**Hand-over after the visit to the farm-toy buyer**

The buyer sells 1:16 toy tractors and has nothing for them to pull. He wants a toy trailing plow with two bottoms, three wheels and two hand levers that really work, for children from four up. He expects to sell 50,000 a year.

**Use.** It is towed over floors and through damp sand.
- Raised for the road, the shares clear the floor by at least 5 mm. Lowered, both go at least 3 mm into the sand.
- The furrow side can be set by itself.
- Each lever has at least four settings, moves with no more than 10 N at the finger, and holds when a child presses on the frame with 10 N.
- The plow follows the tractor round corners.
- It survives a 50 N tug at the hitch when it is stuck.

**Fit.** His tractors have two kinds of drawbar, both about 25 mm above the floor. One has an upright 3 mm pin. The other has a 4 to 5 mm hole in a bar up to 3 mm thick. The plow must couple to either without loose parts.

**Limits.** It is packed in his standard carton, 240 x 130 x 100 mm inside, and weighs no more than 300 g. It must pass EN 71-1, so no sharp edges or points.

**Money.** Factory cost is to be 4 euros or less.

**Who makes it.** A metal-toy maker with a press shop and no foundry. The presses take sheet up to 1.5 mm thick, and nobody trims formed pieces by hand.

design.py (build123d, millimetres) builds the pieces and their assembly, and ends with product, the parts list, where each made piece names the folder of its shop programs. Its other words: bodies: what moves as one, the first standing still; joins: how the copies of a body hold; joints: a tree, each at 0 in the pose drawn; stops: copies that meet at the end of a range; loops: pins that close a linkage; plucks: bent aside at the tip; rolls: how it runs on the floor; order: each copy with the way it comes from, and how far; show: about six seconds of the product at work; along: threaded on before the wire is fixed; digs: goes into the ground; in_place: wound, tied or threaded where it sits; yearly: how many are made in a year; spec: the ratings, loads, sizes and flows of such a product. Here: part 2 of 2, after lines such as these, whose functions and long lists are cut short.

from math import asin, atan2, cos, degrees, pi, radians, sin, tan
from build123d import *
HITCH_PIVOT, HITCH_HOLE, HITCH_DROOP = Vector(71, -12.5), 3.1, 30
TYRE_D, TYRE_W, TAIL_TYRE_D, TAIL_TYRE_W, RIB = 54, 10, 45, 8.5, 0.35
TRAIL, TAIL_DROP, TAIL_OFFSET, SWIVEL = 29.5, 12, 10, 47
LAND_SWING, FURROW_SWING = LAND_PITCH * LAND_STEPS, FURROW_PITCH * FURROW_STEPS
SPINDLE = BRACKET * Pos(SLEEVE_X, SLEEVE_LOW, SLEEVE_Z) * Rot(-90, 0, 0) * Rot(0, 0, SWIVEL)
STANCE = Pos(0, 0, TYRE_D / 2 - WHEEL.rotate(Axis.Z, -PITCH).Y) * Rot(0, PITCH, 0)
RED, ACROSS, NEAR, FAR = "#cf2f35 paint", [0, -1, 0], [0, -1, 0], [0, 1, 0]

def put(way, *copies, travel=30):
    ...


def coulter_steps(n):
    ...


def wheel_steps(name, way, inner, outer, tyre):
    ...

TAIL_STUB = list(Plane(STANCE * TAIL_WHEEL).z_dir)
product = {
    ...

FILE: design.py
    "order": [
        # The rear cross member is welded on while both faces of the beam are bare; each coulter is riveted while its beam lies open
        {"put": ["Long beam-1"]}, put(NEAR, "Rear cross member-1"), *coulter_steps(2),
        put(NEAR, "Brace-1"), put(FAR, "Frame rivet-4"), put(NEAR, "Tail bracket-1"), put(FAR, "Pivot rivet-3"),
        # The rods go in with straight ends, which are bent over once both are through their eyes
        put(NEAR, "Lower rod-1"), put(NEAR, "Rocker-1"), put(FAR, "Pivot rivet-2"), put(NEAR, "Upper rod-1"), put(NEAR, "Bottom-2", travel=60),
        # The land arm is staked on the bench, before the lever is riveted to it
        {"group": "land axle", "steps": [{"put": ["Land axle-1"]}, put(NEAR, "Land arm-1", travel=45), put(NEAR, "Land lever-1"), put(FAR, "Flush rivet-1")]},
        put(FAR, "@land axle", travel=45), put(FAR, "Pivot rivet-1"),
        # The drive arm is staked while the frame is still open, and the lift crank outside the short beam
        put(NEAR, "Drive arm-1", "Wave washer-1", travel=50), put(NEAR, "Hitch-1"), put(NEAR, "Front cross member-1"), put(FAR, "Frame rivet-3"),
        {"group": "short beam", "steps": [{"put": ["Short beam-1"]}, *coulter_steps(1)]},
        put(NEAR, "@short beam"), put(NEAR, "Frame rivet-1", "Frame rivet-2"), put(NEAR, "Bottom-1", travel=50),
        {"group": "furrow lever", "steps": [{"put": ["Furrow lever-1"]}, put(NEAR, "Furrow stop stud-1"), put(FAR, "Furrow arm-1"), put(FAR, "Flush rivet-3"),
                                            put(NEAR, "Furrow quadrant-1"), put(NEAR, "Flush rivet-2"), put(FAR, "Lift crank-1"), put(NEAR, "Pivot rivet-4")]},
        put(NEAR, "@furrow lever"), put(NEAR, "Furrow axle-1", travel=60),
        # The frame is enamelled here with caps over the coulters, the bottoms are sprayed silver, and the joints worked free
        {"put": ["Land stop stud-1"], "path": [[0, -8, 0], [0, 0, 50]]},
        # A latch's finger is hooked in from behind its lever, loop and tail are swung through, and the tail is clinched
        {"put": ["Latch spring-1", "Latch spring-2"], "in_place": "threaded"},
        *wheel_steps("furrow wheel", NEAR, "Hub disc-2", "Hub disc-1", "Tyre-1"), *wheel_steps("land wheel", FAR, "Hub disc-3", "Hub disc-4", "Tyre-2"),
        {"group": "caster", "steps": [{"put": ["Tail spindle-1"]}, *wheel_steps("tail wheel", TAIL_STUB, "Tail hub disc-2", "Tail hub disc-1", "Tail tyre-1")]},
        put(list(-Plane(STANCE * SPINDLE).z_dir), "@caster", travel=45),
    ],
    "show": [
        {"move": {"hitch": 180 - HITCH_DROOP, "caster": -SWIVEL}, "seconds": 1},
        {"move": {"land lever": LAND_SWING, "furrow lever": 0}, "seconds": 1.2},
        {"move": {"land lever": LAND_SWING, "furrow lever": FURROW_SWING}, "seconds": 1.2},
        {"move": {"land lever": 0, "furrow lever": 0}, "seconds": 1.2},
        {"move": {"roll": 150, "tail wheel": -degrees(150 / (TAIL_TYRE_D / 2))}, "seconds": 1.6},
    ],
}
